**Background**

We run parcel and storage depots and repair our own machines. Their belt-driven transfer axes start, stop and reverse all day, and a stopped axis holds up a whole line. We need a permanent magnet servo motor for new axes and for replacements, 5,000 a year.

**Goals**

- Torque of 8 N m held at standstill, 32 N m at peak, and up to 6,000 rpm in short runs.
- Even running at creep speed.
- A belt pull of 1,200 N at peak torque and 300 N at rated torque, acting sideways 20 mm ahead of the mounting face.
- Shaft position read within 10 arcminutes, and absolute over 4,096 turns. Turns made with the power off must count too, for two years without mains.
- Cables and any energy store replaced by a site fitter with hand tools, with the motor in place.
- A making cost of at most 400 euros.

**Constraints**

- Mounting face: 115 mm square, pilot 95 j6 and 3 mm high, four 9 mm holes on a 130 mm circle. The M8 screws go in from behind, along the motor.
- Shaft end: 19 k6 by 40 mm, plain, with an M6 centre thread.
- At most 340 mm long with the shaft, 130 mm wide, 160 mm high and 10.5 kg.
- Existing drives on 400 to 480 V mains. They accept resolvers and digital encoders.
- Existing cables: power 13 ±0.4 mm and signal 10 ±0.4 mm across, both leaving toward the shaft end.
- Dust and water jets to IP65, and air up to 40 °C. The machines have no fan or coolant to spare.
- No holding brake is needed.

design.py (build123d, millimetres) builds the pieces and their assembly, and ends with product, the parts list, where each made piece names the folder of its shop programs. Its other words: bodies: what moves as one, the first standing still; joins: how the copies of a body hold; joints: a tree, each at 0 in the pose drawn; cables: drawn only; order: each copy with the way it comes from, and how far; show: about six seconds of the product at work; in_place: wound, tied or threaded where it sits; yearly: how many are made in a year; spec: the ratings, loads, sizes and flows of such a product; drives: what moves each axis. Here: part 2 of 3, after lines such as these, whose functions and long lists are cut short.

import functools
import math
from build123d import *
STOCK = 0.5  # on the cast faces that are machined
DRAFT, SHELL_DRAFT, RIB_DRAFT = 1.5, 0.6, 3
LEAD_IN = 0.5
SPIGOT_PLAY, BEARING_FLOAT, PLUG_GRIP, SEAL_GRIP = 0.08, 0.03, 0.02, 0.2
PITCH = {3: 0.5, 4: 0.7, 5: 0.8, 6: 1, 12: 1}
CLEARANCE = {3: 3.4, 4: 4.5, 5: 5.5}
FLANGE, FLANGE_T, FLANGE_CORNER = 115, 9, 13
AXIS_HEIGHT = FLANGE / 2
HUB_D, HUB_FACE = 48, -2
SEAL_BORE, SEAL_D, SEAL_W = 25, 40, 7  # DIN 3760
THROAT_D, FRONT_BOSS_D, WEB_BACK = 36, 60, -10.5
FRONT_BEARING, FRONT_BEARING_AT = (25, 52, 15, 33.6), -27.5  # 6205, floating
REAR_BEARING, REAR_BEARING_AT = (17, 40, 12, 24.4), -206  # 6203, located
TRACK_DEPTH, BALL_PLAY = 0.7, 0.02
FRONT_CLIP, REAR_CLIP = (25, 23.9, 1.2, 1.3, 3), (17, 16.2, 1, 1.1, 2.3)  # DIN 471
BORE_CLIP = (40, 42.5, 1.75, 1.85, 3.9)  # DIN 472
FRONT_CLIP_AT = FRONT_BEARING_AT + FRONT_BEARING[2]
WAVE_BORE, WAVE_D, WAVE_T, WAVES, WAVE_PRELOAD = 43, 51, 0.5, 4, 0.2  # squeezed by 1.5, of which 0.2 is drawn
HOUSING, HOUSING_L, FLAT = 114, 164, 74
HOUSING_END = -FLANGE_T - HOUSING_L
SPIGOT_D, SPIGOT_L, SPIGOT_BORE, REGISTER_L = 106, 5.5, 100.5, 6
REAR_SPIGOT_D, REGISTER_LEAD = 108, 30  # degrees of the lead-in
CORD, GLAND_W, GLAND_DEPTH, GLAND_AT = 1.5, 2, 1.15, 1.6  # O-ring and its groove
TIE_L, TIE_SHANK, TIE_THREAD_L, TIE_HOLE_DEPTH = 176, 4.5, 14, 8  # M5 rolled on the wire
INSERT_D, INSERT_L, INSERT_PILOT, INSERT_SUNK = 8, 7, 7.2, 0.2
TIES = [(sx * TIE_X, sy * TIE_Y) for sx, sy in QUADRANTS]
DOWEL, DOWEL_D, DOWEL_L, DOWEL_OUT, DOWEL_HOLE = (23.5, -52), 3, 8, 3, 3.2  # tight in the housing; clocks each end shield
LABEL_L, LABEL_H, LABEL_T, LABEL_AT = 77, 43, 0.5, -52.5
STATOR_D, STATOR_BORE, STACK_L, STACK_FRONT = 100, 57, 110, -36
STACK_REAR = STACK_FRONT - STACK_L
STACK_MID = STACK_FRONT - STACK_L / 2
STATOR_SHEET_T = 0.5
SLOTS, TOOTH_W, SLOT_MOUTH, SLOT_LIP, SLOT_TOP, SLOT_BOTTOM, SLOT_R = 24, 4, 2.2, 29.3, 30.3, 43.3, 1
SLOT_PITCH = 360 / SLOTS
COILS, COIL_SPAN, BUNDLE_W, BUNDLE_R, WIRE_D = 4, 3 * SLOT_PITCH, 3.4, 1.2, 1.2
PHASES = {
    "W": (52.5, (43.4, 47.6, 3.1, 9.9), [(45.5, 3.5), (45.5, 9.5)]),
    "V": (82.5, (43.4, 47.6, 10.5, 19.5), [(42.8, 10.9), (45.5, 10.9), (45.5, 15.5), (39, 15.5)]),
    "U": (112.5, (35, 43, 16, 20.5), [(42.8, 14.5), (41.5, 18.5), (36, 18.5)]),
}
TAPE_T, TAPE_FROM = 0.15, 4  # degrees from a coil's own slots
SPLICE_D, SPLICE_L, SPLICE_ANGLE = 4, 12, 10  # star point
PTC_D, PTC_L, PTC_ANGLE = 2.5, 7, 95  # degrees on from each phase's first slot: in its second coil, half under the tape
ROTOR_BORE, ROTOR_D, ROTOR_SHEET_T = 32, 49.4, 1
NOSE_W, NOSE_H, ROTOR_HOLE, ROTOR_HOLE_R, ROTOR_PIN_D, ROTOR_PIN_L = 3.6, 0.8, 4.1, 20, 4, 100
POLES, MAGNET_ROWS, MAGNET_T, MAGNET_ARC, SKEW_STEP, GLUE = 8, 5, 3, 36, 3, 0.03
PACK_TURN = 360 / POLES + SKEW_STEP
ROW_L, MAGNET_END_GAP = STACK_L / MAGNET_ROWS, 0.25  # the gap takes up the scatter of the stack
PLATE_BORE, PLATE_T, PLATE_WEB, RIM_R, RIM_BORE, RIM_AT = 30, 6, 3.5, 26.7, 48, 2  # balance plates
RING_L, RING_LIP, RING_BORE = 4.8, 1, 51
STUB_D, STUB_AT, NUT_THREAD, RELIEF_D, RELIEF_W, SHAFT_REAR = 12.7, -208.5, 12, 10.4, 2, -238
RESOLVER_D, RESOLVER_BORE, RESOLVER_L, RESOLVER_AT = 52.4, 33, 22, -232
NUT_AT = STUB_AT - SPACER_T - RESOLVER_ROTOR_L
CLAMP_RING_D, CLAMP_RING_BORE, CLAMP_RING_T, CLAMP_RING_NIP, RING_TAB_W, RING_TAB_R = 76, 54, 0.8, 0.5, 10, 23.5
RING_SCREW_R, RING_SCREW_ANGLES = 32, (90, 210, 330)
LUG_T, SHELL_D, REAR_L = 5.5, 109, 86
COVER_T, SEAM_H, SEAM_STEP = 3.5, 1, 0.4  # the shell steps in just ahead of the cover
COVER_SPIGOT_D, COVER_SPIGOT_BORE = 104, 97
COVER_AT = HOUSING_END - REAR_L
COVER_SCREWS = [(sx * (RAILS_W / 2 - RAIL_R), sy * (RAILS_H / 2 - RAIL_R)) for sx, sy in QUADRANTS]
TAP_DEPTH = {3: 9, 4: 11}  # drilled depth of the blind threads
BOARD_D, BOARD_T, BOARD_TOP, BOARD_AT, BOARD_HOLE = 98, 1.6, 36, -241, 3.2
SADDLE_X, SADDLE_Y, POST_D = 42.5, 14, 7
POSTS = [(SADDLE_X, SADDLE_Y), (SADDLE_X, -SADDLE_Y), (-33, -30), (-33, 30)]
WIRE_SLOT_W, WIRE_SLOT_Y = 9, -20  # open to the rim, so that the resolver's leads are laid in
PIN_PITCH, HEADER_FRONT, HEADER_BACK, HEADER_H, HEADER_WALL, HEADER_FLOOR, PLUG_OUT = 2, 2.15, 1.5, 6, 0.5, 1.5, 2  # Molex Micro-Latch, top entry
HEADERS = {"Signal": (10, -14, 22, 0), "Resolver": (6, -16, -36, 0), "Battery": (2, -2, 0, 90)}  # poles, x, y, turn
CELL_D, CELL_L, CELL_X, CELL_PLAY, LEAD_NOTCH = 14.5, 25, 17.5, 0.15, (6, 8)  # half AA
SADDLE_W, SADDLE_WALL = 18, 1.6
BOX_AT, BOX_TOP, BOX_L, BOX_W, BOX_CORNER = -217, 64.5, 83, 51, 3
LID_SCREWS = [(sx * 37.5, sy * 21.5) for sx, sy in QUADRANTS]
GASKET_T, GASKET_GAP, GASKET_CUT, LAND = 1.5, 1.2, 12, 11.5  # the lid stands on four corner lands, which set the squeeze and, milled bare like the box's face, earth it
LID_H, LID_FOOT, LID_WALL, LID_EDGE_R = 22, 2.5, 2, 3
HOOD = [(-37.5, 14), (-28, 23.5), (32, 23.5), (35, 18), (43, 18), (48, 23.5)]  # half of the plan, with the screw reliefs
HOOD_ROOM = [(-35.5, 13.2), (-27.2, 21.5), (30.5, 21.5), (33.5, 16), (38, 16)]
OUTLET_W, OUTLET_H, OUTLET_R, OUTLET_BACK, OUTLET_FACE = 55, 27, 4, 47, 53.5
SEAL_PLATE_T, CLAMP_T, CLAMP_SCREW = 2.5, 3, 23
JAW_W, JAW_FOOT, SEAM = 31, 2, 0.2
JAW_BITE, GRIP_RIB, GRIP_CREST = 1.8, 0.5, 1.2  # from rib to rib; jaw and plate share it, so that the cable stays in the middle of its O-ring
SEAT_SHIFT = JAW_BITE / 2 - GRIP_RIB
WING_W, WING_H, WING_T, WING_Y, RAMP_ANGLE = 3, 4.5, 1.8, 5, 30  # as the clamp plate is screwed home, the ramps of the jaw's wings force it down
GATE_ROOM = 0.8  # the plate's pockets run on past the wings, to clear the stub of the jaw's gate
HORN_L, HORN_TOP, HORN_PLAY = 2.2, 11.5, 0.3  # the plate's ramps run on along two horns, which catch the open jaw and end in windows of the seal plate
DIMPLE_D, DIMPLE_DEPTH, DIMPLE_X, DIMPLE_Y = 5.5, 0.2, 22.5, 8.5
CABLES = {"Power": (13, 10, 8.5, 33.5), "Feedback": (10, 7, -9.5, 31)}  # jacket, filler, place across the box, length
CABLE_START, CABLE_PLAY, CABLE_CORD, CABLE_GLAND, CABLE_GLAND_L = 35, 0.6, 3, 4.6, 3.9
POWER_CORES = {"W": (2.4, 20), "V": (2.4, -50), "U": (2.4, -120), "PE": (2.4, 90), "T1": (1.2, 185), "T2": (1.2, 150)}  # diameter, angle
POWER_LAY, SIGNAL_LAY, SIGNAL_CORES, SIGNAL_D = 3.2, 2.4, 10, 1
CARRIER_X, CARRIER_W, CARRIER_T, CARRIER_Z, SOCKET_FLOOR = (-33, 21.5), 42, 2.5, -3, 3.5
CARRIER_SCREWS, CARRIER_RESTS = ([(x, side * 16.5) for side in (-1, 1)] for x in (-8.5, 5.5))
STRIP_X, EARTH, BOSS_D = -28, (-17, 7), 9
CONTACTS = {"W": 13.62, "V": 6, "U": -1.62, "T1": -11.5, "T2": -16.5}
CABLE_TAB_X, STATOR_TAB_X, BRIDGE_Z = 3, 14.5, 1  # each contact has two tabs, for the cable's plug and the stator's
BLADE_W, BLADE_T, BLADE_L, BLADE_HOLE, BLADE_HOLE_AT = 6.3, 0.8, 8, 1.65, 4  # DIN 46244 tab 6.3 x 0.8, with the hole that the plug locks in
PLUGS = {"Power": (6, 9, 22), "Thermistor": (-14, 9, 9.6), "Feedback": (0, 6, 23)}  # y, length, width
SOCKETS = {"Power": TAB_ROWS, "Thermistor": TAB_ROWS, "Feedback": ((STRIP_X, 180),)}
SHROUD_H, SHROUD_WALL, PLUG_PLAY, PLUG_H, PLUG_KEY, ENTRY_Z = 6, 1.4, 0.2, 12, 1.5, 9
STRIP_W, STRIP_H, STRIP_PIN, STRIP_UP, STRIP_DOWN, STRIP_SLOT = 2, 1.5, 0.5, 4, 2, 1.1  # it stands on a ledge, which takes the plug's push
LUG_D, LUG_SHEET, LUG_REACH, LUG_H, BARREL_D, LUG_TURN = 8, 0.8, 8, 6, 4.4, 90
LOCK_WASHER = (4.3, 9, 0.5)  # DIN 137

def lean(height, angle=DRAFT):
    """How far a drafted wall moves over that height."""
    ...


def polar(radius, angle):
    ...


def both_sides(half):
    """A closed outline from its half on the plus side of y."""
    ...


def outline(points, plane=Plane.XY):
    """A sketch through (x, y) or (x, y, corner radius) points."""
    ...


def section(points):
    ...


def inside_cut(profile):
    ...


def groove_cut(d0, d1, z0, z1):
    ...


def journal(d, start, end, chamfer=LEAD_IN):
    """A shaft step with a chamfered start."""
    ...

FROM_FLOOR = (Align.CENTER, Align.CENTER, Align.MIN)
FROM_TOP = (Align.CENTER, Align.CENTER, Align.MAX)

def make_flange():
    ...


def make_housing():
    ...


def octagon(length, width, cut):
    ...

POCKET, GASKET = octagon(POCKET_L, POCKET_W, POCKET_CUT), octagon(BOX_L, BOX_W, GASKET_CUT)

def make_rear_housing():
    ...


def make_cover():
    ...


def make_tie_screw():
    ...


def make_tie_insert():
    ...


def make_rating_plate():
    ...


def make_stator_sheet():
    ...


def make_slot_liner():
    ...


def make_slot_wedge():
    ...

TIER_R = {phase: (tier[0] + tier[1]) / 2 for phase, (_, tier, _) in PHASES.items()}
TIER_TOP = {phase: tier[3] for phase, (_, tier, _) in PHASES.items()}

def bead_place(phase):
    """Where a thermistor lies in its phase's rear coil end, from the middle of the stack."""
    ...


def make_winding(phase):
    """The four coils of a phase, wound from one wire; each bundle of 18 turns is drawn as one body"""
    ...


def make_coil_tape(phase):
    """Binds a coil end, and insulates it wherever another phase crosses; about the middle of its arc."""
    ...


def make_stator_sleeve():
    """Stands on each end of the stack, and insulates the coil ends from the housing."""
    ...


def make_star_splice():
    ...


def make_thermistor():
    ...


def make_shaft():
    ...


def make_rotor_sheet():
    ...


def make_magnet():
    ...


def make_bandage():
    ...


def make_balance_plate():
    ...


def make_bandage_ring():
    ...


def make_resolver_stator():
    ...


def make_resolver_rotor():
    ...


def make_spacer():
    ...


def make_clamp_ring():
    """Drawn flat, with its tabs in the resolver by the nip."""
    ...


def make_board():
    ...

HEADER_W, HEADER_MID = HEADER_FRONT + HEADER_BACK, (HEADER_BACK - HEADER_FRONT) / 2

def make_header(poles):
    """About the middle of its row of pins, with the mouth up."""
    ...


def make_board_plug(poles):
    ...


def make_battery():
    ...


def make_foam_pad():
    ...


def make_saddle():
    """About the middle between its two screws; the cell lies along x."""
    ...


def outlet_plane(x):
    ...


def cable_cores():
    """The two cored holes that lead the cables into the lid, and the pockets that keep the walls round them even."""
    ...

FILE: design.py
@functools.cache
def lid_casting():
    front, half = OUTLET_FACE + STOCK, OUTLET_W / 2
    with BuildPart() as casting:
        extrude(outline(both_sides([*[(x, y, 4) for x, y in HOOD], (front + 6, HOOD[-1][1], 4)])), LID_H)
        draft(casting.faces().filter_by(Plane.XY, reverse=True), Plane.XY, DRAFT)
        fillet(casting.edges().group_by(Axis.Z)[-1], LID_EDGE_R)
        split(bisect_by=Plane.YZ.offset(front), keep=Keep.BOTTOM)
        extrude(outline(both_sides([(-BOX_L / 2, BOX_W / 2, BOX_CORNER), (OUTLET_BACK + 1, BOX_W / 2)])), LID_FOOT)
        # the outlet flange leans in from the parting at the lid's foot
        low = LID_H - OUTLET_H
        side = [(half - lean(-low, 1), low, OUTLET_R), (half, 0), (half - lean(LID_H, 1), LID_H, OUTLET_R)]
        with BuildPart():
            extrude(outline(side + [(-y, *rest) for y, *rest in side[::-1]], Plane.YZ.offset(OUTLET_BACK)), front - OUTLET_BACK)
            extrude(section([(OUTLET_BACK + lean(-low), low), (OUTLET_BACK, 0), (OUTLET_BACK + lean(LID_H, 1), LID_H), (front, LID_H), (front, low)]),
                    OUTLET_W, both=True, mode=Mode.INTERSECT)
        with BuildPart(mode=Mode.SUBTRACT) as room:
            extrude(outline(both_sides([(x, y, 2) for x, y in HOOD_ROOM])), LID_H - LID_WALL)
            draft(room.faces().filter_by(Plane.XY, reverse=True), Plane.XY, DRAFT + 1)
            fillet(room.edges().group_by(Axis.Z)[-1], 1)
        add(cable_cores(), mode=Mode.SUBTRACT)
        with BuildSketch():
            RectangleRounded(BOX_L, BOX_W, BOX_CORNER)
            add(outline([p[:2] for p in octagon(BOX_L + 2, BOX_W + 2, LAND + 2)]), mode=Mode.SUBTRACT)
        extrude(amount=-GASKET_GAP - STOCK)
        with Locations(*[(x, y, -GASKET_GAP - STOCK) for x, y in LID_SCREWS]):
            Cylinder(CLEARANCE[3] / 2, GASKET_GAP + STOCK + LID_FOOT, align=FROM_FLOOR, mode=Mode.SUBTRACT)
    return casting.part


def make_lid():
    with BuildPart() as lid:
        add(lid_casting())
        split(bisect_by=Plane.YZ.offset(OUTLET_FACE), keep=Keep.BOTTOM)
        with Locations((0, 0, -GASKET_GAP)):
            Box(BOX_L + 1, BOX_W + 1, 2 * STOCK, align=FROM_TOP, mode=Mode.SUBTRACT)
        face = outlet_plane(OUTLET_FACE).location
        for d, _, across, _ in CABLES.values():
            with Locations(face * Pos(across, 0)):
                Cylinder((d + CABLE_PLAY) / 2, OUTLET_FACE - HOOD_ROOM[-1][0] + 2, align=FROM_TOP, mode=Mode.SUBTRACT)
                Cylinder((d + CABLE_GLAND) / 2, CABLE_GLAND_L, align=FROM_TOP, mode=Mode.SUBTRACT)
        with Locations(face * Pos(CLAMP_SCREW, 0), face * Pos(-CLAMP_SCREW, 0)):
            Cylinder(4 / 2, TAP_DEPTH[4], align=FROM_TOP, mode=Mode.SUBTRACT)
    return lid.part


def make_gasket():
    with BuildPart() as gasket:
        extrude(outline(GASKET), GASKET_T)
        extrude(outline(POCKET), GASKET_T, mode=Mode.SUBTRACT)
    return gasket.part


def outlet_face():
    with BuildSketch() as face:
        RectangleRounded(OUTLET_W, OUTLET_H, OUTLET_R)
        with Locations((CLAMP_SCREW, 0), (-CLAMP_SCREW, 0)):
            Circle(CLEARANCE[4] / 2, mode=Mode.SUBTRACT)
    return face.sketch


def ramp(height):
    """How far up the clamp the ramps lie, at a height over the seal plate."""
    return WING_Y + WING_H / 2 + lean(WING_T - height, RAMP_ANGLE)


def horn_roots(play=0):
    """The plan of the clamp plate's two horns, or with play that of their windows."""
    width, depth = WING_W + GATE_ROOM, HORN_TOP - ramp(0)
    with BuildSketch() as roots:
        with Locations((0, HORN_TOP - depth / 2)), GridLocations(JAW_W + SEAM + width, 0, 2, 1):
            Rectangle(width + 2 * play, depth + 2 * play)
        if play:
            fillet(roots.vertices(), 2 * play)
    return roots.sketch


def make_seal_plate():
    with BuildPart() as plate:
        extrude(outlet_face(), SEAL_PLATE_T)
        chamfer(plate.faces().sort_by(Axis.Z)[-1].outer_wire().edges(), 0.3)
        extrude(horn_roots(HORN_PLAY), SEAL_PLATE_T, mode=Mode.SUBTRACT)
        for d, _, across, _ in CABLES.values():
            with Locations((across, 0)):
                Hole((d + CABLE_PLAY) / 2)
    return plate.part


def ribbed_seats(drop):
    """The room for the two cables in clamp plate or jaw, each with a rib round its middle."""
    with BuildPart() as seats:
        for d, _, across, _ in CABLES.values():
            half = [(d / 2, CLAMP_T / 2), (d / 2, GRIP_CREST / 2 + GRIP_RIB), (d / 2 - GRIP_RIB, GRIP_CREST / 2)]
            profile = [(r, CLAMP_T / 2 + way * z) for way in (-1, 1) for r, z in half[::-way]]
            revolve(Pos(across, -drop) * inside_cut(profile), Axis((across, -drop, 0), (0, 0, 1)))
    return seats.part


def jaw_wings(span, back=0):
    low = WING_Y - WING_H / 2
    with BuildPart() as wings:
        extrude(outline([(low, back), (ramp(back), back), (ramp(WING_T), WING_T), (low, WING_T)], Plane.YZ), span / 2, both=True)
    return wings.part


def make_clamp_plate():
    with BuildPart() as plate:
        extrude(outlet_face(), CLAMP_T)
        fillet(plate.faces().sort_by(Axis.Z)[-1].outer_wire().edges(), 0.8)
        add(ribbed_seats(-SEAT_SHIFT), mode=Mode.SUBTRACT)
        with Locations((0, JAW_FOOT - SEAM)):
            Box(JAW_W + SEAM, OUTLET_H, CLAMP_T, align=(Align.CENTER, Align.MIN, Align.MIN), mode=Mode.SUBTRACT)
        extrude(horn_roots(), -HORN_L, taper=RIB_DRAFT)
        add(jaw_wings(JAW_W + 2 * (WING_W + GATE_ROOM) + SEAM, -HORN_L), mode=Mode.SUBTRACT)
        with Locations((0, 0, CLAMP_T)), GridLocations(2 * DIMPLE_X, 2 * DIMPLE_Y, 2, 2):
            Cylinder(DIMPLE_D / 2, DIMPLE_DEPTH, align=FROM_TOP, mode=Mode.SUBTRACT)
    return plate.part


def make_clamp_jaw():
    with BuildPart() as jaw:
        with Locations((0, JAW_FOOT)):
            Box(JAW_W - SEAM, OUTLET_H / 2 - JAW_FOOT, CLAMP_T, align=(Align.CENTER, Align.MIN, Align.MIN))
        fillet(jaw.edges().group_by(Axis.Z)[-1].sort_by(Axis.Y)[-1], 0.8)
        add(jaw_wings(JAW_W + 2 * WING_W - SEAM))
        add(ribbed_seats(SEAT_SHIFT), mode=Mode.SUBTRACT)
    return jaw.part


def plug_outline(name, grow=0):
    """A plug's plan; one corner is cut off, so that it fits one way only."""
    x, y = PLUGS[name][1] / 2 + grow, PLUGS[name][2] / 2 + grow
    key = PLUG_KEY + grow * (2 - math.sqrt(2))
    return [(x, -y), (x, y), (key - x, y), (-x, y - key), (-x, -y)]


def socket_places(name):
    """Where the plugs of that kind stand on the carrier; their wires leave toward their own plus x."""
    return [Pos(x, PLUGS[name][0], CARRIER_T if name == "Feedback" else SOCKET_FLOOR) * Rot(Z=turn) for x, turn in SOCKETS[name]]


def contact_places():
    return [Pos((CABLE_TAB_X + STATOR_TAB_X) / 2, y - BLADE_T / 2) * Plane.ZX.location for y in CONTACTS.values()]


def carrier_contacts():
    contact = make_contact()
    return [place * contact for place in contact_places()]


def make_carrier():
    rear, front = CARRIER_X
    with BuildPart() as carrier:
        extrude(outline(both_sides([(rear, CARRIER_W / 2 - 5, 1), (rear + 5, CARRIER_W / 2, 1), (front, CARRIER_W / 2, 0.5)])), CARRIER_T)
        for name, (y, length, width) in PLUGS.items():
            places, wall = socket_places(name), 2 * (PLUG_PLAY + SHROUD_WALL)
            first, last = places[0].position, places[-1].position
            with BuildSketch(Plane(((first.X + last.X) / 2, y, CARRIER_T))):
                RectangleRounded(last.X - first.X + length + wall, width + wall, 1)
            extrude(amount=first.Z - CARRIER_T + SHROUD_H, taper=1)
            for floor in map(Plane, places):
                loft([outline(plug_outline(name, PLUG_PLAY), floor), outline(plug_outline(name, PLUG_PLAY + lean(SHROUD_H, 2)), floor.offset(SHROUD_H))], mode=Mode.SUBTRACT)
        add(carrier_contacts(), mode=Mode.SUBTRACT)
        with Locations((STRIP_X, 0, CARRIER_T)):
            Box(STRIP_W + PLUG_PLAY, SIGNAL_CORES * PIN_PITCH + PLUG_PLAY, STRIP_H, align=FROM_TOP, mode=Mode.SUBTRACT)
        with BuildSketch():
            with Locations((STRIP_X, 0)):
                Rectangle(STRIP_SLOT, SIGNAL_CORES * PIN_PITCH)
            with Locations(EARTH):
                Circle(BOSS_D / 2 + 1)
            with Locations(*CARRIER_SCREWS):
                Circle(CLEARANCE[3] / 2)
        extrude(amount=CARRIER_T, mode=Mode.SUBTRACT)
    return carrier.part


BLADE_TIP, BLADE_OFF = SOCKET_FLOOR + BLADE_L, (STATOR_TAB_X - CABLE_TAB_X) / 2
BLADE_OUT, BLADE_IN = BLADE_OFF + BLADE_W / 2, BLADE_OFF - BLADE_W / 2
CONTACT_HOLES = [(BLADE_TIP - BLADE_HOLE_AT, side * BLADE_OFF) for side in (-1, 1)]
# two tabs on a bridge, which lies in the carrier's floor and under the wall between the sockets
CONTACT = both_sides([(BRIDGE_Z, BLADE_OUT, 0.5), (BLADE_TIP - 1, BLADE_OUT, 0.5), (BLADE_TIP, BLADE_OUT - 1, 0.5),
                      (BLADE_TIP, BLADE_IN + 1, 0.5), (BLADE_TIP - 1, BLADE_IN, 0.5), (SOCKET_FLOOR - 0.5, BLADE_IN, 0.5)])


def make_contact():
    with BuildPart() as contact:
        extrude(outline(CONTACT), BLADE_T)
        with Locations(*CONTACT_HOLES):
            Hole(BLADE_HOLE / 2)
    return contact.part


def make_pin_strip():
    with BuildPart() as strip:
        with Locations((0, 0, CARRIER_T)):
            Box(STRIP_W, SIGNAL_CORES * PIN_PITCH, STRIP_H, align=FROM_TOP)
        with Locations((0, 0, -STRIP_DOWN)), GridLocations(0, PIN_PITCH, 1, SIGNAL_CORES):
            Box(STRIP_PIN, STRIP_PIN, STRIP_DOWN + CARRIER_T + STRIP_UP, align=FROM_FLOOR)
    return strip.part


def make_box_plug(name):
    middle, _, width = PLUGS[name]
    with BuildPart() as plug:
        extrude(outline(plug_outline(name)), PLUG_H)
        chamfer(plug.edges().group_by(Axis.Z)[0] + plug.edges().group_by(Axis.Z)[-1], LEAD_IN)
        with BuildSketch():
            if name == "Feedback":
                with GridLocations(0, PIN_PITCH, 1, SIGNAL_CORES):
                    Rectangle(STRIP_PIN - PLUG_GRIP, STRIP_PIN - PLUG_GRIP)
            else:
                with Locations(*[(0, y - middle) for y in CONTACTS.values() if abs(y - middle) < width / 2]):
                    Rectangle(BLADE_W, BLADE_T - PLUG_GRIP)
        extrude(amount=BLADE_L + 0.5, mode=Mode.SUBTRACT)
    return plug.part


def cores_of(name):
    """Diameter and place of each core in a cable's section."""
    if name == "Power":
        return [(d, polar(POWER_LAY, angle)) for d, angle in POWER_CORES.values()]
    return sorted((SIGNAL_D, polar(SIGNAL_LAY, (k + 0.25) * 360 / SIGNAL_CORES)) for k in range(SIGNAL_CORES))

def make_jacket(name):
    d, filler, _, length = CABLES[name]
    with BuildPart() as jacket:
        Cylinder(d / 2, length, align=FROM_FLOOR)
        Hole(filler / 2)
    return jacket.part


def make_screen(name):
    """Braid and filler between a cable's jacket and its cores."""
    _, filler, _, length = CABLES[name]
    with BuildPart() as screen:
        Cylinder(filler / 2, length, align=FROM_FLOOR)
        for d, spot in cores_of(name):
            with Locations(spot):
                Hole(d / 2)
    return screen.part


def make_earth_lug():
    with BuildPart() as lug:
        Cylinder(LUG_D / 2, LUG_SHEET, align=FROM_FLOOR)
        Box(LUG_REACH, BARREL_D - 0.4, LUG_SHEET, align=(Align.MIN, Align.CENTER, Align.MIN))
        with Locations((LUG_REACH, 0)):
            Cylinder(BARREL_D / 2, LUG_H, align=FROM_FLOOR)
        Hole(4.3 / 2)
    return lug.part


# ================================================================ standard parts
def make_bearing_ring(bearing, outer):
    bore, outside, width, split_d = bearing
    d0, d1 = (split_d + 0.5, outside) if outer else (bore, split_d)
    with BuildPart() as ring:
        revolve(groove_cut(d0, d1, 0, width), Axis.Z)
        chamfer(ring.edges().filter_by(GeomType.CIRCLE).group_by(SortBy.RADIUS)[-1 if outer else 0], LEAD_IN)
        ball = 0.3 * (outside - bore)  # the row of balls is drawn as a bead of the outer ring that runs in the inner ring's track
        with Locations((0, 0, width / 2)):
            Torus((split_d + ball) / 2 - TRACK_DEPTH, ball / 2 - BALL_PLAY * outer, mode=Mode.ADD if outer else Mode.SUBTRACT)
    return ring.part


def make_circlip(clip):
    seat_d, groove_d, thickness, _, depth = clip
    way = 1 if groove_d < seat_d else -1
    edge = groove_d / 2
    with BuildPart() as ring:
        with BuildSketch():
            Circle(max(edge, edge + way * depth))
            Circle(min(edge, edge + way * depth), mode=Mode.SUBTRACT)
            eye_r = edge + way * depth * 0.9
            spread = math.degrees(1.4 * depth / eye_r)
            with Locations(polar(eye_r, 90 - spread), polar(eye_r, 90 + spread)):
                Circle(depth * 0.7)
                Circle(depth * 0.33, mode=Mode.SUBTRACT)
            Rectangle(1.2 * depth, seat_d, align=(Align.CENTER, Align.MIN), mode=Mode.SUBTRACT)
        extrude(amount=thickness)
    return ring.part


def make_wave_washer():
    swing = (WEB_BACK - FRONT_CLIP_AT + WAVE_PRELOAD - WAVE_T) / 2
    with BuildPart() as washer:
        rims = [Edge.make_spline([(*polar(d / 2, a), swing * (1 + math.sin(math.radians(WAVES * a)))) for a in range(5, 360, 5)]) for d in (WAVE_BORE, WAVE_D)]
        add(Solid.extrude(Face.make_surface_from_curves(*rims), (0, 0, WAVE_T)))
    return washer.part


GARTER_R, GARTER_WIRE, GARTER_AT = 14.8, 1.6, 4.6


def make_shaft_seal():
    """Its open side, with the spring, faces the driven machine."""
    r, out = SEAL_BORE / 2, (SEAL_D + SEAL_GRIP) / 2
    back = GARTER_R - GARTER_WIRE / 2
    with BuildPart() as seal:
        revolve(section([(r + 1, 0), (out - LEAD_IN, 0), (out, LEAD_IN), (out, SEAL_W), (out - 1.4, SEAL_W), (out - 1.4, 1.5), (back + 0.6, 1.5), (back, 3), (back, 5.4),
                         (back + 0.6, 6), (r + 0.9, 6), (r - 0.1, GARTER_AT), (r + 0.6, 2.5)]), Axis.Z)
    return seal.part


def make_torus(bore, cord):
    with BuildPart() as ring:
        Torus((bore + cord) / 2, cord / 2)
    return ring.part


HEADS = {("ISO4762", 3): (5.5, 3, 2.5), ("ISO7045", 3): (5.6, 2.4, 3), ("ISO7045", 4): (8, 3.1, 4.4)}  # diameter, height, size of the recess


def make_screw(standard, thread, length):
    d, h, key = HEADS[standard, thread]
    crown = {"ISO4762": [(d / 2, 0.9 * h), (0.45 * d, h)], "ISO7045": [(d / 2, 0.55 * h, h / 4), (0.3 * d, h)]}[standard]
    with BuildPart() as screw:
        revolve(section([(0, -length), *journal(thread, -length, 0, 0.12 * thread), (d / 2, 0), *crown, (0, h)]), Axis.Z)
        with BuildSketch(Plane.XY.offset(h)):
            if standard == "ISO7045":
                Rectangle(key, key / 4)
                Rectangle(key / 4, key)
            else:
                RegularPolygon(key / 2, 6, major_radius=False)
        extrude(amount=-0.55 * h, mode=Mode.SUBTRACT)
    return screw.part


def make_lock_washer():
    bore, outside, thickness = LOCK_WASHER
    with BuildPart() as washer:
        Cylinder(outside / 2, thickness, align=FROM_FLOOR)
        Hole(bore / 2)
    return washer.part


def make_nut():
    with BuildPart() as nut:
        with BuildSketch():
            RegularPolygon(9, 6, major_radius=False)
        extrude(amount=6)
        revolve(section([(NUT_THREAD / 2, 0), (8.9, 0), (10.5, 1.2), (10.5, 4.8), (8.9, 6), (NUT_THREAD / 2, 6)]), Axis.Z, mode=Mode.INTERSECT)
    return nut.part


def make_dowel(d, length):
    with BuildPart() as dowel:
        Cylinder(d / 2, length, align=FROM_FLOOR)
        chamfer(dowel.edges().filter_by(GeomType.CIRCLE), 0.3)
    return dowel.part


# ================================================================ places
def forward(station):
    """On the motor's axis, with the piece's z toward the shaft end and its y up."""
    return Plane((station, 0, AXIS_HEIGHT), x_dir=(0, 1, 0), z_dir=(1, 0, 0)).location


def backward(station):
    return Plane((station, 0, AXIS_HEIGHT), x_dir=(0, -1, 0), z_dir=(-1, 0, 0)).location


def in_box(x=0, y=0, z=0):
    return Pos(BOX_AT + x, y, AXIS_HEIGHT + BOX_TOP + z)


def at_outlet(x, across=0):
    return in_box(z=GASKET_GAP) * outlet_plane(x).location * Pos(across, 0)


def on_board(x=0, y=0, z=0):
    return backward(BOARD_AT - BOARD_T) * Pos(x, y, z)


def at_header(name):
    _, x, y, turn = HEADERS[name]
    return on_board(x, y) * Rot(Z=turn)


def on_coil_end(radius, angle, height):
    return forward(STACK_REAR - height) * Rot(Z=angle) * Pos(radius, 0)


def skewed(row, along):
    return forward(STACK_REAR + along) * Rot(Z=(row - MAGNET_ROWS // 2) * SKEW_STEP)


def in_pack(row, along):
    turn = (row - MAGNET_ROWS // 2) * PACK_TURN
    place = forward(STACK_REAR + along) * Rot(Z=turn)
    return place * Location((0, 0, ROTOR_SHEET_T), (180, 0, 0)) if turn > 0 else place


def tape_places(phase):
    """At the front and the rear of each coil."""
    middles = [PHASES[phase][0] + COIL_SPAN / 2 + k * 360 / COILS for k in range(COILS)]
    return [forward(STACK_MID) * Rot(Z=angle) * Rot(X=end) * Pos(Z=STACK_L / 2) for end in (0, 180) for angle in middles]


def in_socket(name):
    return [in_box(z=CARRIER_Z) * place for place in socket_places(name)]


STATOR_SHEETS, ROTOR_SHEETS = round(STACK_L / STATOR_SHEET_T), round(STACK_L / ROTOR_SHEET_T)
SHEETS_A_ROW = ROTOR_SHEETS // MAGNET_ROWS
SLOT_PLACES = [forward(STACK_MID) * Rot(Z=(k + 0.5) * SLOT_PITCH) for k in range(SLOTS)]
SPLICE_PLACE = on_coil_end(TIER_R["V"], SPLICE_ANGLE, TIER_TOP["V"] + TAPE_T + SPLICE_D / 2) * Rot(X=-90)
LUG_PLACE = in_box(*EARTH) * Rot(Z=LUG_TURN)
GLAND_MID = GLAND_AT + GLAND_W / 2
CARRIER_TOP = CARRIER_Z + CARRIER_T

if __name__ == "__main__":
    stator_sheet, liner, wedge, rotor_sheet, magnet = make_stator_sheet(), make_slot_liner(), make_slot_wedge(), make_rotor_sheet(), make_magnet()
    balance_plate, bandage_ring, contact, dowel = make_balance_plate(), make_bandage_ring(), make_contact(), make_dowel(DOWEL_D, DOWEL_L)
    tie_screw, cover_screw, lid_screw = make_tie_screw(), make_screw("ISO7045", 3, 10), make_screw("ISO4762", 3, 10)
    clamp_screw, short_screw, small_screw = make_screw("ISO7045", 4, 12), make_screw("ISO7045", 4, 8), make_screw("ISO7045", 3, 8)
    tie_insert, thermistor, sleeve, rotor_pin = make_tie_insert(), make_thermistor(), make_stator_sleeve(), make_dowel(ROTOR_PIN_D, ROTOR_PIN_L)
    tapes, plugs = {phase: make_coil_tape(phase) for phase in PHASES}, {name: make_box_plug(name) for name in PLUGS}
    assembly = Compound(children=[
        forward(-FLANGE_T) * make_housing(),  # Housing-1
        forward(0) * make_flange(),  # Front flange-1
        forward(HOUSING_END) * make_rear_housing(),  # Rear housing-1
        forward(COVER_AT) * make_cover(),  # Rear cover-1
        *[backward(HOUSING_END - LUG_T) * Pos(x, y) * tie_screw for x, y in TIES],  # Tie screw
        *[backward(INSERT_SUNK - FLANGE_T) * Pos(x, y) * tie_insert for x, y in TIES],  # Tie insert
        *[backward(COVER_AT - COVER_T) * Pos(x, y) * cover_screw for x, y in COVER_SCREWS],  # Cover screw
        *[forward(at) * Pos(*DOWEL) * dowel for at in (DOWEL_OUT - DOWEL_L - FLANGE_T, HOUSING_END - DOWEL_OUT)],  # Dowel
        forward(-FLANGE_T - GLAND_MID) * make_torus(SPIGOT_D - 2 * GLAND_DEPTH, CORD),  # Front O-ring-1
        forward(HOUSING_END + GLAND_MID) * make_torus(REAR_SPIGOT_D - 2 * GLAND_DEPTH, CORD),  # Rear O-ring-1
        forward(COVER_AT + GLAND_MID) * make_torus(COVER_SPIGOT_D - 2 * GLAND_DEPTH, CORD),  # Cover O-ring-1
        Location((LABEL_AT, HOUSING / 2, AXIS_HEIGHT), (-90, 0, 0)) * make_rating_plate(),  # Rating plate-1
        *[forward(STACK_REAR + k * STATOR_SHEET_T) * stator_sheet for k in range(STATOR_SHEETS)],  # Stator sheet
        *[place * liner for place in SLOT_PLACES],  # Slot liner
        *[place * wedge for place in SLOT_PLACES],  # Slot wedge
        forward(STACK_MID) * make_winding("U"),  # Stator winding U-1
        forward(STACK_MID) * make_winding("V"),  # Stator winding V-1
        forward(STACK_MID) * make_winding("W"),  # Stator winding W-1
        SPLICE_PLACE * make_star_splice(),  # Star splice-1
        *[forward(STACK_MID) * bead_place(phase) * thermistor for phase in PHASES],  # Thermistor
        *[place * tapes["U"] for place in tape_places("U")],  # Coil tape U
        *[place * tapes["V"] for place in tape_places("V")],  # Coil tape V
        *[place * tapes["W"] for place in tape_places("W")],  # Coil tape W
        *[place * sleeve for place in (backward(STACK_REAR), forward(STACK_FRONT))],  # Stator sleeve
        forward(0) * make_shaft(),  # Shaft-1
        *[in_pack(k // SHEETS_A_ROW, k * ROTOR_SHEET_T) * rotor_sheet for k in range(ROTOR_SHEETS)],  # Rotor sheet
        *[forward(STACK_MID - ROTOR_PIN_L / 2) * Pos(side * ROTOR_HOLE_R, 0) * rotor_pin for side in (-1, 1)],  # Rotor pin
        *[skewed(row, row * ROW_L) * Rot(Z=pole * 360 / POLES) * magnet for row in range(MAGNET_ROWS) for pole in range(POLES)],  # Rotor magnet
        *[place * balance_plate for place in (forward(STACK_FRONT), backward(STACK_REAR))],  # Balance plate
        forward(STACK_MID) * make_bandage(),  # Bandage-1
        *[place * Pos(Z=PLATE_T + RING_LIP - RING_L) * bandage_ring for place in (forward(STACK_FRONT), backward(STACK_REAR))],  # Bandage ring
        forward(FRONT_BEARING_AT) * make_bearing_ring(FRONT_BEARING, False),  # Front bearing inner-1
        forward(FRONT_BEARING_AT) * make_bearing_ring(FRONT_BEARING, True),  # Front bearing outer-1
        forward(REAR_BEARING_AT) * make_bearing_ring(REAR_BEARING, False),  # Rear bearing inner-1
        forward(REAR_BEARING_AT) * make_bearing_ring(REAR_BEARING, True),  # Rear bearing outer-1
        forward(FRONT_CLIP_AT) * make_circlip(FRONT_CLIP),  # Front circlip-1
        backward(REAR_BEARING_AT) * make_circlip(REAR_CLIP),  # Rear circlip-1
        backward(REAR_BEARING_AT) * make_circlip(BORE_CLIP),  # Bore circlip-1
        forward(FRONT_CLIP_AT - WAVE_PRELOAD) * make_wave_washer(),  # Wave washer-1
        forward(HUB_FACE - SEAL_W) * make_shaft_seal(),  # Shaft seal-1
        forward(HUB_FACE - SEAL_W + GARTER_AT) * make_torus(2 * GARTER_R - GARTER_WIRE, GARTER_WIRE),  # Seal garter-1
        forward(STUB_AT) * make_spacer(),  # Resolver spacer-1
        forward(NUT_AT) * make_resolver_rotor(),  # Resolver rotor-1
        backward(NUT_AT) * make_nut(),  # Resolver nut-1
        forward(RESOLVER_AT) * make_resolver_stator(),  # Resolver stator-1
        backward(RESOLVER_AT + CLAMP_RING_NIP) * make_clamp_ring(),  # Clamp ring-1
        *[backward(RESOLVER_AT + CLAMP_RING_NIP - CLAMP_RING_T) * Pos(*polar(RING_SCREW_R, a)) * small_screw for a in RING_SCREW_ANGLES],  # Ring screw
        backward(BOARD_AT) * make_board(),  # Feedback board-1
        at_header("Signal") * make_header(HEADERS["Signal"][0]),  # Signal header-1
        at_header("Resolver") * make_header(HEADERS["Resolver"][0]),  # Resolver header-1
        at_header("Battery") * make_header(HEADERS["Battery"][0]),  # Battery header-1
        at_header("Signal") * make_board_plug(HEADERS["Signal"][0]),  # Signal plug-1
        at_header("Resolver") * make_board_plug(HEADERS["Resolver"][0]),  # Resolver plug-1
        at_header("Battery") * make_board_plug(HEADERS["Battery"][0]),  # Battery plug-1
        on_board(CELL_X, 0, CELL_D / 2) * Rot(Y=90) * make_battery(),  # Battery-1
        on_board(CELL_X + CELL_L, 0, CELL_D / 2) * Rot(Y=90) * make_foam_pad(),  # Foam pad-1
        on_board(SADDLE_X) * make_saddle(),  # Battery saddle-1
        *[on_board(x, y, SADDLE_WALL if x == SADDLE_X else 0) * small_screw for x, y in POSTS],  # Board screw
        in_box(z=CARRIER_Z) * make_carrier(),  # Terminal carrier-1
        *[in_box(z=CARRIER_Z) * place * contact for place in contact_places()],  # Contact
        in_box(STRIP_X, 0, CARRIER_Z) * make_pin_strip(),  # Pin strip-1
        *[in_box(x, y, CARRIER_TOP) * small_screw for x, y in CARRIER_SCREWS],  # Carrier screw
        *[place * plugs["Power"] for place in in_socket("Power")],  # Power plug
        *[place * plugs["Thermistor"] for place in in_socket("Thermistor")],  # Thermistor plug
        in_socket("Feedback")[0] * plugs["Feedback"],  # Feedback plug-1
        LUG_PLACE * make_earth_lug(),  # Earth lug-1
        in_box(*EARTH, LUG_SHEET) * make_lock_washer(),  # Earth washer-1
        in_box(*EARTH, LUG_SHEET + LOCK_WASHER[2]) * short_screw,  # Earth screw-1
        in_box(z=GASKET_GAP - GASKET_T) * make_gasket(),  # Lid gasket-1
        in_box(z=GASKET_GAP) * make_lid(),  # Box lid-1
        *[in_box(x, y, GASKET_GAP + LID_FOOT) * lid_screw for x, y in LID_SCREWS],  # Lid screw
        at_outlet(CABLE_START, CABLES["Power"][2]) * make_jacket("Power"),  # Power cable-1
        at_outlet(CABLE_START, CABLES["Power"][2]) * make_screen("Power"),  # Power cable screen-1
        at_outlet(CABLE_START, CABLES["Feedback"][2]) * make_jacket("Feedback"),  # Feedback cable-1
        at_outlet(CABLE_START, CABLES["Feedback"][2]) * make_screen("Feedback"),  # Feedback cable screen-1
        at_outlet(OUTLET_FACE - CABLE_GLAND_L / 2, CABLES["Power"][2]) * make_torus(CABLES["Power"][0], CABLE_CORD),  # Power O-ring-1
        at_outlet(OUTLET_FACE - CABLE_GLAND_L / 2, CABLES["Feedback"][2]) * make_torus(CABLES["Feedback"][0], CABLE_CORD),  # Feedback O-ring-1
        at_outlet(OUTLET_FACE) * make_seal_plate(),  # Seal plate-1
        at_outlet(OUTLET_FACE + SEAL_PLATE_T) * make_clamp_jaw(),  # Clamp jaw-1
        at_outlet(OUTLET_FACE + SEAL_PLATE_T) * make_clamp_plate(),  # Clamp plate-1
        *[at_outlet(OUTLET_FACE + SEAL_PLATE_T + CLAMP_T, side * CLAMP_SCREW) * clamp_screw for side in (-1, 1)],  # Clamp screw
    ])


# ================================================================ wiring
def via(place, way):
    """A point of a wire, and its direction in that place's own axes."""
    return ["frame", list(place.position), list((place * Pos(way)).position - place.position)]


def wire(d, colour, *points):
    return {"d": d, "finish": f"{colour} plastic", "through": list(points)}


def pins(count):
    return [(k - (count - 1) / 2) * PIN_PITCH for k in range(count)]


def at_plug(name, across, over=0):
    return at_header(name) * Pos(across, HEADER_MID, HEADER_H + PLUG_OUT + over)


def through_cable(name, spot):
    _, _, across, length = CABLES[name]
    return [via(at_outlet(x, across) * Pos(*spot), BACKWARD) for x in (CABLE_START + length, CABLE_START - 1)]


BACKWARD, ONWARD, AFT, AHEAD = (0, 0, -1), (0, 0, 1), (-1, 0, 0), (1, 0, 0)  # along a place's own z and x
COLOURS = {"U": "brown", "V": "black", "W": "grey", "PE": "green", "T1": "white", "T2": "blue"}
SIGNALS = ("red", "blue", "white", "brown", "yellow", "green", "grey", "black", "orange", "purple")  # pins 1 to 10: +8 V, 0 V, clock, data, R1, R2, S1, S3, S2, S4
STRIP_SIGNALS = SIGNALS[::-1]  # across the box: pin 1 lies at plus y, on the pin strip as on the board
PHASE_LANE, SENSOR_LANE, SIGNAL_LANE = 18.5, 13.4, 15.6  # heights at which the cores pass over the plugs
LEAD_TIER = TIER_TOP["U"] + 4.5  # the stator's leads are tied down at this height
PLUG_FACE = PLUGS["Power"][1] / 2


def service_loop(x, y, lane, d, side=-1):
    """Aft over the plugs, and round a half circle into a plug's rear face."""
    radius, drop = 3 * d + 0.2, lane - ENTRY_Z
    aside = side * math.sqrt(max(4 * radius ** 2 - drop ** 2, 0))
    return [via(in_box(STATOR_TAB_X + PLUG_FACE - radius, y + aside, lane), AFT), via(in_box(x, y + aside, lane), AFT),
            via(in_box(x - radius, y + aside / 2, lane - drop / 2), (0, -aside, -drop)), via(in_box(x, y, ENTRY_Z), AHEAD)]


def cable_cores_wiring():
    """The cores are 65 to 90 long, so that the lid lies beside the open box while they are plugged in."""
    def to_lug(inset):
        return [via(in_box(STATOR_TAB_X, 9 + inset, PHASE_LANE), AFT), via(in_box(-22, 1.5 + inset, PHASE_LANE + 1), AFT),
                via(in_box(inset - 30, 9, PHASE_LANE + 0.5), (0, 1, -0.15)), via(in_box(-22, 16.5 - inset, 15.5), (1, 0, -0.6)),
                via(LUG_PLACE * Pos(LUG_REACH - inset / 2, 0, LUG_H), BACKWARD)]

    wires, rear = [], CABLE_TAB_X - PLUG_FACE
    for core, (d, spot) in zip(POWER_CORES, cores_of("Power")):
        if core == "PE":
            way = to_lug(0)
        else:
            lane, side = (PHASE_LANE, -1) if core in PHASES else (SENSOR_LANE, 1)
            way = [*service_loop(rear - 7, CONTACTS[core], lane, d, side), via(in_box(rear, CONTACTS[core], ENTRY_Z), AHEAD)]
        wires.append(wire(d, COLOURS[core], *through_cable("Power", spot), *way))
    pigtail = at_outlet(CABLE_START, CABLES["Power"][2]) * Pos(*polar(CABLES["Power"][1] / 2 - 0.5, 55))
    wires.append(wire(SIGNAL_D, "yellow", via(pigtail, BACKWARD), *to_lug(1.8)))  # the screen is earthed in the same lug
    for colour, y, (d, spot) in zip(STRIP_SIGNALS, pins(SIGNAL_CORES), cores_of("Feedback")):
        lane = [via(in_box(x, -14.5 + 0.55 * y, SIGNAL_LANE), AFT) for x in (STATOR_TAB_X, -15)]
        wires.append(wire(d, colour, *through_cable("Feedback", spot), *lane, *service_loop(STRIP_X - PLUGS["Feedback"][1] / 2, y, SIGNAL_LANE, d)[1:]))
    return wires


def stator_wiring():
    """Sleeved leads, which come up through the window ahead of the carrier with their plugs on."""
    def to_plug(core):
        y, front, bend = CONTACTS[core], STATOR_TAB_X + PLUG_FACE, 7.5
        return [via(in_box(front + bend, 0.9 * y, -8), ONWARD), via(in_box(front + bend, y, ENTRY_Z - bend), ONWARD), via(in_box(front, y, ENTRY_Z), AFT)]

    def along(radius, angles, way, height=LEAD_TIER):
        return [via(on_coil_end(radius, angle, height), (0, way, 0)) for angle in angles]

    def bead(phase, side, way):
        """A lead of that phase's thermistor, at the end that the tape leaves bare."""
        return via(forward(STACK_MID) * bead_place(phase) * Pos(side * SIGNAL_D / 2, 1 - PTC_L / 2, -PTC_D / 2), way)

    wires = []
    for phase, (first, _, _) in PHASES.items():
        start = [via(on_coil_end(TIER_R[phase], first, height), BACKWARD) for height in (TIER_TOP[phase], LEAD_TIER - 3)]
        wires.append(wire(2.4, COLOURS[phase], *start, *to_plug(phase)))
    last = {phase: first + COIL_SPAN - 360 / COILS for phase, (first, _, _) in PHASES.items()}  # each phase ends at its fourth coil's second slot
    ends = {"W": [*along(TIER_R["W"], (last["W"] + 3, last["V"]), 1, TIER_TOP["W"] - 3), via(on_coil_end(TIER_R["W"], last["V"] + 7.5, 15), BACKWARD), *along(TIER_R["W"], [last["V"]], -1)],
            "V": [via(on_coil_end(TIER_R["V"], last["V"], TIER_TOP["V"]), (0, -1, -1))],
            "U": [via(on_coil_end(TIER_R["U"], last["U"], TIER_TOP["U"]), (0, -1, -1)), *along(TIER_R["U"], [last["V"] + 7.5], -1, LEAD_TIER - 1)]}
    for (phase, way), spot in zip(ends.items(), ((0.7, 0.5), (0, -0.7), (-0.7, 0.5))):  # the star point
        wires.append(wire(WIRE_D, COLOURS[phase], *way, via(SPLICE_PLACE * Pos(*spot, SPLICE_L / 2), BACKWARD)))
    at = {phase: first + PTC_ANGLE for phase, (first, _, _) in PHASES.items()}
    rise = via(on_coil_end(TIER_R["W"] + 1, at["W"] - 3, LEAD_TIER - 5), BACKWARD)
    wires += [  # the three thermistors in series
        wire(SIGNAL_D, COLOURS["T1"], bead("W", 1, BACKWARD), rise, *along(44, [at["W"] - 12], -1), *to_plug("T1")),
        wire(SIGNAL_D, "yellow", bead("W", -1, BACKWARD), via(on_coil_end(TIER_R["W"] + 0.2, at["W"] - 1, LEAD_TIER - 5), BACKWARD),
             *along(TIER_R["V"], [at["W"] + 12], 1), bead("V", 1, ONWARD)),
        wire(SIGNAL_D, "yellow", bead("V", -1, BACKWARD), *along(43, [at["V"] + 12], 1), bead("U", 1, ONWARD)),
        wire(SIGNAL_D, COLOURS["T2"], bead("U", -1, BACKWARD), *along(38, (at["U"] - 15, at["V"] - 5, at["W"] - 5), -1), *to_plug("T2"))]
    return wires


def board_wiring():
    """Each lead arches over the board, with slack to lift its plug off."""
    wires, arch = [], HEADER_H + PLUG_OUT + 6
    for colour, y in zip(STRIP_SIGNALS, pins(SIGNAL_CORES)):  # soldered to the pin strip on the bench
        wires.append(wire(SIGNAL_D, colour, via(in_box(STRIP_X, y, CARRIER_Z - STRIP_DOWN), BACKWARD), via(in_box(STRIP_X, y, -16), BACKWARD),
                          via(on_board(HEADERS["Signal"][1] * 0.8 - y, HEADERS["Signal"][2] + 8, arch), (-0.3, -1, 0)), via(at_plug("Signal", -y), BACKWARD)))
    for k, (colour, x) in enumerate(zip(SIGNALS[4:], pins(HEADERS["Resolver"][0]))):  # resolver leads, through the board's slot
        start = [via(place * Pos(0.55 * x, WIRE_SLOT_Y), ONWARD) for place in (backward(RESOLVER_AT), on_board(z=arch - 7))]
        wires.append(wire(SIGNAL_D, colour, *start, via(on_board(HEADERS["Resolver"][1] / 2 + 0.8 * x, (WIRE_SLOT_Y + HEADERS["Resolver"][2]) / 2, arch + 1), (-1, -1, 0)),
                          via(at_plug("Resolver", x), BACKWARD)))
    for colour, y in zip(("red", "black"), pins(2)):  # battery leads
        wires.append(wire(SIGNAL_D, colour, via(on_board(CELL_X, y, CELL_D / 2 - 2), AFT), via(on_board(CELL_X - 3, y, CELL_D / 2 - 2), AFT),
                          via(on_board(HEADERS["Battery"][1] + 5, y, arch), AFT), via(at_plug("Battery", y), BACKWARD)))
    return wires


# ================================================================ product
def copies(name, count):
    return [f"{name}-{k + 1}" for k in range(count)]


def put(names, way=None, travel=30):
    names = [names] if isinstance(names, str) else names
    return {"put": names, "from": way, "travel": travel} if way else {"put": names}


def made(folder, material, finish, **more):
    return {"folder": folder, "material": material, "finish": finish, **more}


def bought(name, material, finish, grams, **more):
    return {"bought": name, "material": material, "finish": finish, "grams": grams, **more}


FRONT, REAR, ABOVE = [1, 0, 0], [-1, 0, 0], [0, 0, 1]
stator_sheets, rotor_sheets = copies("Stator sheet", STATOR_SHEETS), copies("Rotor sheet", ROTOR_SHEETS)
liners, wedges, magnets = copies("Slot liner", SLOTS), copies("Slot wedge", SLOTS), copies("Rotor magnet", POLES * MAGNET_ROWS)
windings = [f"Stator winding {phase}-1" for phase in PHASES]
winding_in_slot = [windings[(0, 2, 1)[k % 3]] for k in range(SLOTS)]
contacts, beads, rotor_pins = copies("Contact", len(CONTACTS)), copies("Thermistor", len(PHASES)), copies("Rotor pin", 2)
coil_tapes = [copies(f"Coil tape {phase}", 2 * COILS) for phase in PHASES]
packs = [rotor_sheets[row * SHEETS_A_ROW:(row + 1) * SHEETS_A_ROW] for row in range(MAGNET_ROWS)]
MAGNET_WIRE = "enamelled copper winding wire 1.12 mm, IEC 60317-13 grade 2, 25 m, wound as 4 motor coils of 18 turns"
POWER_CABLE = "servo power cable 4 G 1.5 + 2 x 0.5, screened, PUR, 1000 V, 13 +-0.4 across"
FEEDBACK_CABLE = "resolver cable 10 x 0.25, screened, PUR, 10 +-0.4 across"
RESOLVER = "frameless brushless resolver size 21, 4 pole pairs, ratio 0.5, 8 arcmin"
SHAFT_SEAL = "radial shaft seal DIN 3760 A 25x40x7 FKM"

product = {
    "name": "Permanent magnet servo motor, 115 mm flange, 8 N m",
    "yearly": 5000,
    "pieces": {
        "Housing": made("housing", "aluminium 6063-T6", "black paint"),
        "Front flange": made("front_flange", "aluminium A380", "aluminium"),  # its rim and back are painted black
        "Rear housing": made("rear_housing", "aluminium A380", "black paint"),
        "Rear cover": made("rear_cover", "aluminium A380", "black paint"),
        "Box lid": made("box_lid", "aluminium A380", "black paint"),
        "Tie screw": made("tie_screw", "bolt steel 23MnB4", "blackened steel",
                          threads=[{"male": True, "d": 5, "pitch": PITCH[5], "from": [0, 0, TIE_THREAD_L - TIE_L], "to": [0, 0, -TIE_L]}]),
        "Rating plate": made("rating_plate", "aluminium 5052-H32", "dark grey paint"),
        "Stator sheet": made("stator_sheet", "electrical steel M400-50A", "steel"),
        "Rotor sheet": made("rotor_sheet", "steel DC01", "steel"),  # carries steady flux only, so plain sheet serves
        "Slot liner": made("slot_liner", "PPSU", "#e8e0c8 plastic"),
        "Slot wedge": made("slot_wedge", "PPSU", "#e8e0c8 plastic"),
        "Stator sleeve": made("stator_sleeve", "PPS-GF40", "grey plastic"),  # lies against the coil ends, and is part of the class F insulation
        "Shaft": made("shaft", "steel C45", "steel"),
        "Balance plate": made("balance_plate", "aluminium 6061-T6", "aluminium"),
        "Bandage ring": made("bandage_ring", "aluminium 6061-T6", "aluminium"),
        "Resolver spacer": made("resolver_spacer", "brass C360", "brass"),
        "Clamp ring": made("clamp_ring", "spring steel", "blackened steel", flexible=True),
        "Feedback board": made("feedback_board", "FR4", "green plastic"),
        "Battery saddle": made("battery_saddle", "PA6-GF30", "black plastic"),
        "Foam pad": made("foam_pad", "foam", "dark grey rubber"),
        "Terminal carrier": made("terminal_carrier", "PA6-GF30 V0", "grey plastic"),
        "Contact": made("contact", "brass C260", "tin"),
        "Lid gasket": made("lid_gasket", "rubber FKM", "black rubber"),
        "Seal plate": made("seal_plate", "PA6-GF30", "black plastic"),

        "Clamp plate": made("clamp_plate", "PA6-GF30", "black plastic"),
        "Clamp jaw": made("clamp_jaw", "PA6-GF30", "black plastic"),
        **{f"Stator winding {phase}": bought(MAGNET_WIRE, "copper", "copper", 221) for phase in PHASES},  # only the wire is bought
        **{f"Coil tape {phase}": bought("glass-cloth insulating tape 0.15 x 10, class H", "glass cloth", "#efe9d8 plastic", 0.2) for phase in PHASES},
        "Star splice": bought("insulated crimp splice 3 mm2, class F", "copper", "blue plastic", 1),
        "Thermistor": bought("PTC thermistor 150 C, one bead of a DIN 44082 triplet", "ceramic", "red plastic", 0.2),
        "Rotor magnet": bought("NdFeB N38UH arc magnet 21.5 x 17 x 3 for motor rotors, nickel-plated", "NdFeB", "nickel", 8),  # magnetised in place, north and south by turns
        "Bandage": bought("glass-fibre banding tape 0.3 x 10 with epoxy, class H", "glass fibre", "#b9b070 plastic", 12),
        "Front bearing inner": {"bought": "BEARING 6205"},
        "Front bearing outer": {"bought": "BEARING 6205"},
        "Rear bearing inner": {"bought": "BEARING 6203"},
        "Rear bearing outer": {"bought": "BEARING 6203"},
        "Front circlip": bought("circlip DIN 471 25x1.2", "spring steel", "blackened steel", 2, flexible=True),
        "Rear circlip": bought("circlip DIN 471 17x1", "spring steel", "blackened steel", 1, flexible=True),
        "Bore circlip": bought("circlip DIN 472 40x1.75", "spring steel", "blackened steel", 5, flexible=True),
        "Wave washer": bought("wave spring washer 43x51x0.5 for 6205 bearings, 3.5 high when free, 150 N", "spring steel", "blackened steel", 2, flexible=True),
        "Shaft seal": bought(SHAFT_SEAL, "rubber FKM", "#2c1e1a rubber", 7),
        "Seal garter": bought(SHAFT_SEAL, "stainless steel 304", "stainless steel", 1, flexible=True),
        **{f"{name} O-ring": bought(f"O-ring {bore} x {CORD} FKM 75", "rubber FKM", "black rubber", 1)
           for name, bore in (("Front", 102), ("Rear", 104), ("Cover", 100))},  # drawn as fitted, stretched by 1.7%
        **{f"{name} O-ring": bought(f"O-ring {cable[0] - 0.5} x {CABLE_CORD} FKM 75", "rubber FKM", "black rubber", 0.6) for name, cable in CABLES.items()},  # drawn as fitted
        "Resolver stator": bought(RESOLVER, "steel", "stainless steel", 150),
        "Resolver rotor": bought(RESOLVER, "steel", "steel", 70),
        "Resolver nut": {"bought": "ISO4035 M12x1"},
        **{f"{name} header": bought(f"Molex Micro-Latch 53253-{poles:02d}70 header, 105 C", "PA6", "white plastic", round(0.07 * poles, 2)) for name, (poles, *_) in HEADERS.items()},
        **{f"{name} plug": bought(f"Molex Micro-Latch 51065-{poles:02d}00 plug, 105 C", "PA6", "white plastic", round(0.07 * poles, 2)) for name, (poles, *_) in HEADERS.items()},
        "Battery": bought("high-temperature primary battery SL-550, 1/2 AA, 3.6 V 0.9 Ah, to 130 C, not rechargeable, with leads", "steel", "purple plastic", 10),
        "Pin strip": bought("pin header 1 x 10, 2 mm pitch", "PA6", "black plastic", 0.25),
        "Power plug": bought("self-locking plug for 3 tabs 6.3 x 0.8, pitch 7.62, 630 V 32 A rms, 45 A peak, 140 C", "PBT-GF30 V0", "green plastic", 6),
        "Thermistor plug": bought("self-locking plug for 2 tabs 6.3 x 0.8, RAST 5, 140 C", "PBT-GF30 V0", "green plastic", 3),
        "Feedback plug": bought("socket plug 1 x 10, 2 mm pitch", "PA6", "black plastic", 3),
        "Earth lug": bought("ring terminal M4 for 2.5 mm2, angled", "copper", "tin", 1),
        "Power cable": bought(POWER_CABLE, "TPU", "#f08c14 plastic", 2),
        "Power cable screen": bought(POWER_CABLE, "TPU", "#3c3c40 plastic", 5),
        "Feedback cable": bought(FEEDBACK_CABLE, "TPU", "#f08c14 plastic", 1),
        "Feedback cable screen": bought(FEEDBACK_CABLE, "TPU", "#3c3c40 plastic", 2),
        # every screw but the earth screw goes in with threadlocker, which is not drawn
        "Cover screw": {"bought": "ISO7045 M3x10", "finish": "blackened steel"},
        "Lid screw": {"bought": "ISO4762 M3x10", "finish": "blackened steel"},
        "Clamp screw": {"bought": "ISO7045 M4x12", "finish": "blackened steel"},
        "Ring screw": {"bought": "ISO7045 M3x8"},
        "Earth washer": {"bought": "DIN137 M4"},
        "Earth screw": {"bought": "ISO7045 M4x8"},
        "Board screw": {"bought": "ISO7045 M3x8"},
        "Carrier screw": {"bought": "ISO7045 M3x8"},
        "Dowel": {"bought": f"ISO2338 {DOWEL_D}x{DOWEL_L}"},
        "Rotor pin": {"bought": f"ISO2338 {ROTOR_PIN_D}x{ROTOR_PIN_L}"},
        "Tie insert": bought(f"self-tapping thread insert M5, {INSERT_D} x {INSERT_L}, case-hardened steel", "steel", "zinc steel", 1.5, threads=[
            {"male": True, "d": INSERT_D, "pitch": -1, "from": [0, 0, 0], "to": [0, 0, -INSERT_L]},
            {"male": False, "d": 5, "pitch": PITCH[5], "from": [0, 0, 0], "to": [0, 0, -INSERT_L]}]),
    },
    "bodies": {
        "frame": ["Housing-1"],
        "rotor": ["Shaft-1", *rotor_sheets, *rotor_pins, *magnets, *copies("Balance plate", 2), "Bandage-1", *copies("Bandage ring", 2), "Front bearing inner-1",
                  "Rear bearing inner-1", "Front circlip-1", "Rear circlip-1", "Resolver spacer-1", "Resolver rotor-1", "Resolver nut-1"],
    },
    "joins": [
        *[[a, b, "glue"] for sheets in (stator_sheets, *packs) for a, b in zip(sheets, sheets[1:])],  # stacked with an epoxy, and baked
        *[[sheet, "Housing-1", "press"] for sheet in stator_sheets],  # the housing is shrunk on
        *[[part, winding, "glue"] for parts in (liners, wedges) for part, winding in zip(parts, winding_in_slot)],  # impregnating resin
        *[[part, stator_sheets[0], "glue"] for part in liners],  # the resin bonds each to all sheets
        ["Stator sleeve-1", stator_sheets[0], "glue"],
        ["Stator sleeve-2", stator_sheets[-1], "glue"],
        *[[part, winding, "glue"] for winding, bead, wraps in zip(windings, beads, coil_tapes) for part in (bead, *wraps)],
        ["Star splice-1", coil_tapes[1][-1], "glue"],
        *[[pin, packs[MAGNET_ROWS // 2][0], "glue"] for pin in rotor_pins],  # retaining compound; to all sheets
        *[[sheet, "Shaft-1", "press"] for sheet in rotor_sheets],  # on the knurl
        *[[part, rotor_sheets[k // POLES * SHEETS_A_ROW + SHEETS_A_ROW // 2], "glue"] for k, part in enumerate(magnets)],  # to all sheets of its row
        *[[plate, "Shaft-1", "press"] for plate in copies("Balance plate", 2)],  # on knurls
        *[["Bandage-1", plate, "glue"] for plate in copies("Balance plate", 2)],
        *[[ring, "Bandage-1", "press"] for ring in copies("Bandage ring", 2)],  # shrunk on over the wet resin, which bonds them too
        ["Resolver nut-1", "Shaft-1", "glue"],  # threadlocker
        ["Front bearing inner-1", "Shaft-1", "press"],
        ["Rear bearing inner-1", "Shaft-1", "press"],
        ["Shaft seal-1", "Front flange-1", "press"],
        *[[pin, "Housing-1", "press"] for pin in copies("Dowel", 2)],
        ["Rating plate-1", "Housing-1", "glue"],
        ["Foam pad-1", "Battery saddle-1", "glue"],
        ["Lid gasket-1", "Box lid-1", "glue"],  # self-adhesive, laid between the lands
        *[[f"{name} header-1", "Feedback board-1", "solder"] for name in HEADERS],
        *[["Terminal carrier-1", part, "overmould"] for part in contacts],
        ["Pin strip-1", "Terminal carrier-1", "glue"],
        # the eight plugs hold by their contact springs, and are pulled off by hand
        *[[f"{name} plug-1", f"{name} header-1", "press"] for name in HEADERS],
        *[[plug, part, "press"] for plug in copies("Power plug", 2) for part in contacts[:3]],
        *[[plug, part, "press"] for plug in copies("Thermistor plug", 2) for part in contacts[3:]],
        ["Feedback plug-1", "Pin strip-1", "press"],
    ],
    "joints": [{"name": "shaft", "type": "hinge", "on": "frame", "moves": "rotor", "at": [0, 0, AXIS_HEIGHT], "axis": [1, 0, 0]}],
    "drives": [{"joint": "shaft", "by": [windings[-1], magnets[0]], "rated": 8, "peak": 32, "speed": 36000, "brake": False}],
    # Supply rails and what hangs on them. The drive, with its stop circuit, stands in a cabinet of its own.
    #   U, V, W: the drive's inverter, to 480 V, 14.3 A amplitude (45 A peak, 32 A rms); power cable, 1.5 mm2 > power plug 1 > contacts > power plug 2 > windings > star splice
    #   PE: power cable, 1.5 mm2 > earth lug and screw > rear housing > bare lands > lid
    #   T1, T2: the drive's temperature input, 2.5 V, 1 mA; power cable > thermistor plug 1 > contacts > thermistor plug 2 > three thermistors, one in each phase
    #   +8 V, 0 V, clock, data: the drive's feedback port, 20 mA; feedback cable > feedback plug > pin strip > signal plug > board
    #   R1, R2 (excitation, 10 V, 50 mA) and S1 to S4 (sine, cosine): the same way, then board > resolver plug > resolver
    #   3.6 V, 30 uA at rest: battery > battery plug > board, which counts turns while the drive is off
    "cables": cable_cores_wiring() + stator_wiring() + board_wiring(),
    "order": [
        {"group": "stator", "steps": [
            put(stator_sheets[0]), *[put(sheet, FRONT, 2) for sheet in stator_sheets[1:]],
            put(liners, REAR, 120),
            *[step for winding, bead, wraps in zip(windings, beads, coil_tapes)
              for step in ({"put": [winding], "in_place": "wound"}, put(bead, REAR, 10), {"put": wraps, "in_place": "wound"})],
            put(wedges, FRONT, 140),
            put("Star splice-1", REAR, 10), put("Stator sleeve-1", REAR), put("Stator sleeve-2", FRONT)]},
        *[{"group": f"pack {row + 1}", "steps": [put(pack[0]), *[put(sheet, FRONT, 2) for sheet in pack[1:]]]} for row, pack in enumerate(packs)],
        {"group": "rotor core", "steps": [
            put("@pack 3"), put(rotor_pins, FRONT, 80), put("@pack 2", REAR, 50), put("@pack 1", REAR), put("@pack 4", FRONT, 50), put("@pack 5", FRONT)]},
        {"group": "rotor", "steps": [
            put("Shaft-1"), put("Balance plate-1", FRONT, 80),
            put("@rotor core", REAR, 210),  # in one stroke
            put("Balance plate-2", REAR, 100),
            *[put(part, [0, *polar(1, k % POLES * 360 / POLES + (k // POLES - MAGNET_ROWS // 2) * SKEW_STEP)], 10) for k, part in enumerate(magnets)],
            {"put": ["Bandage-1"], "in_place": "wound"},
            put("Bandage ring-1", FRONT, 80), put("Bandage ring-2", REAR, 100),
            put(["Front bearing inner-1", "Front bearing outer-1"], FRONT, 70), put("Front circlip-1", FRONT, 60)]},
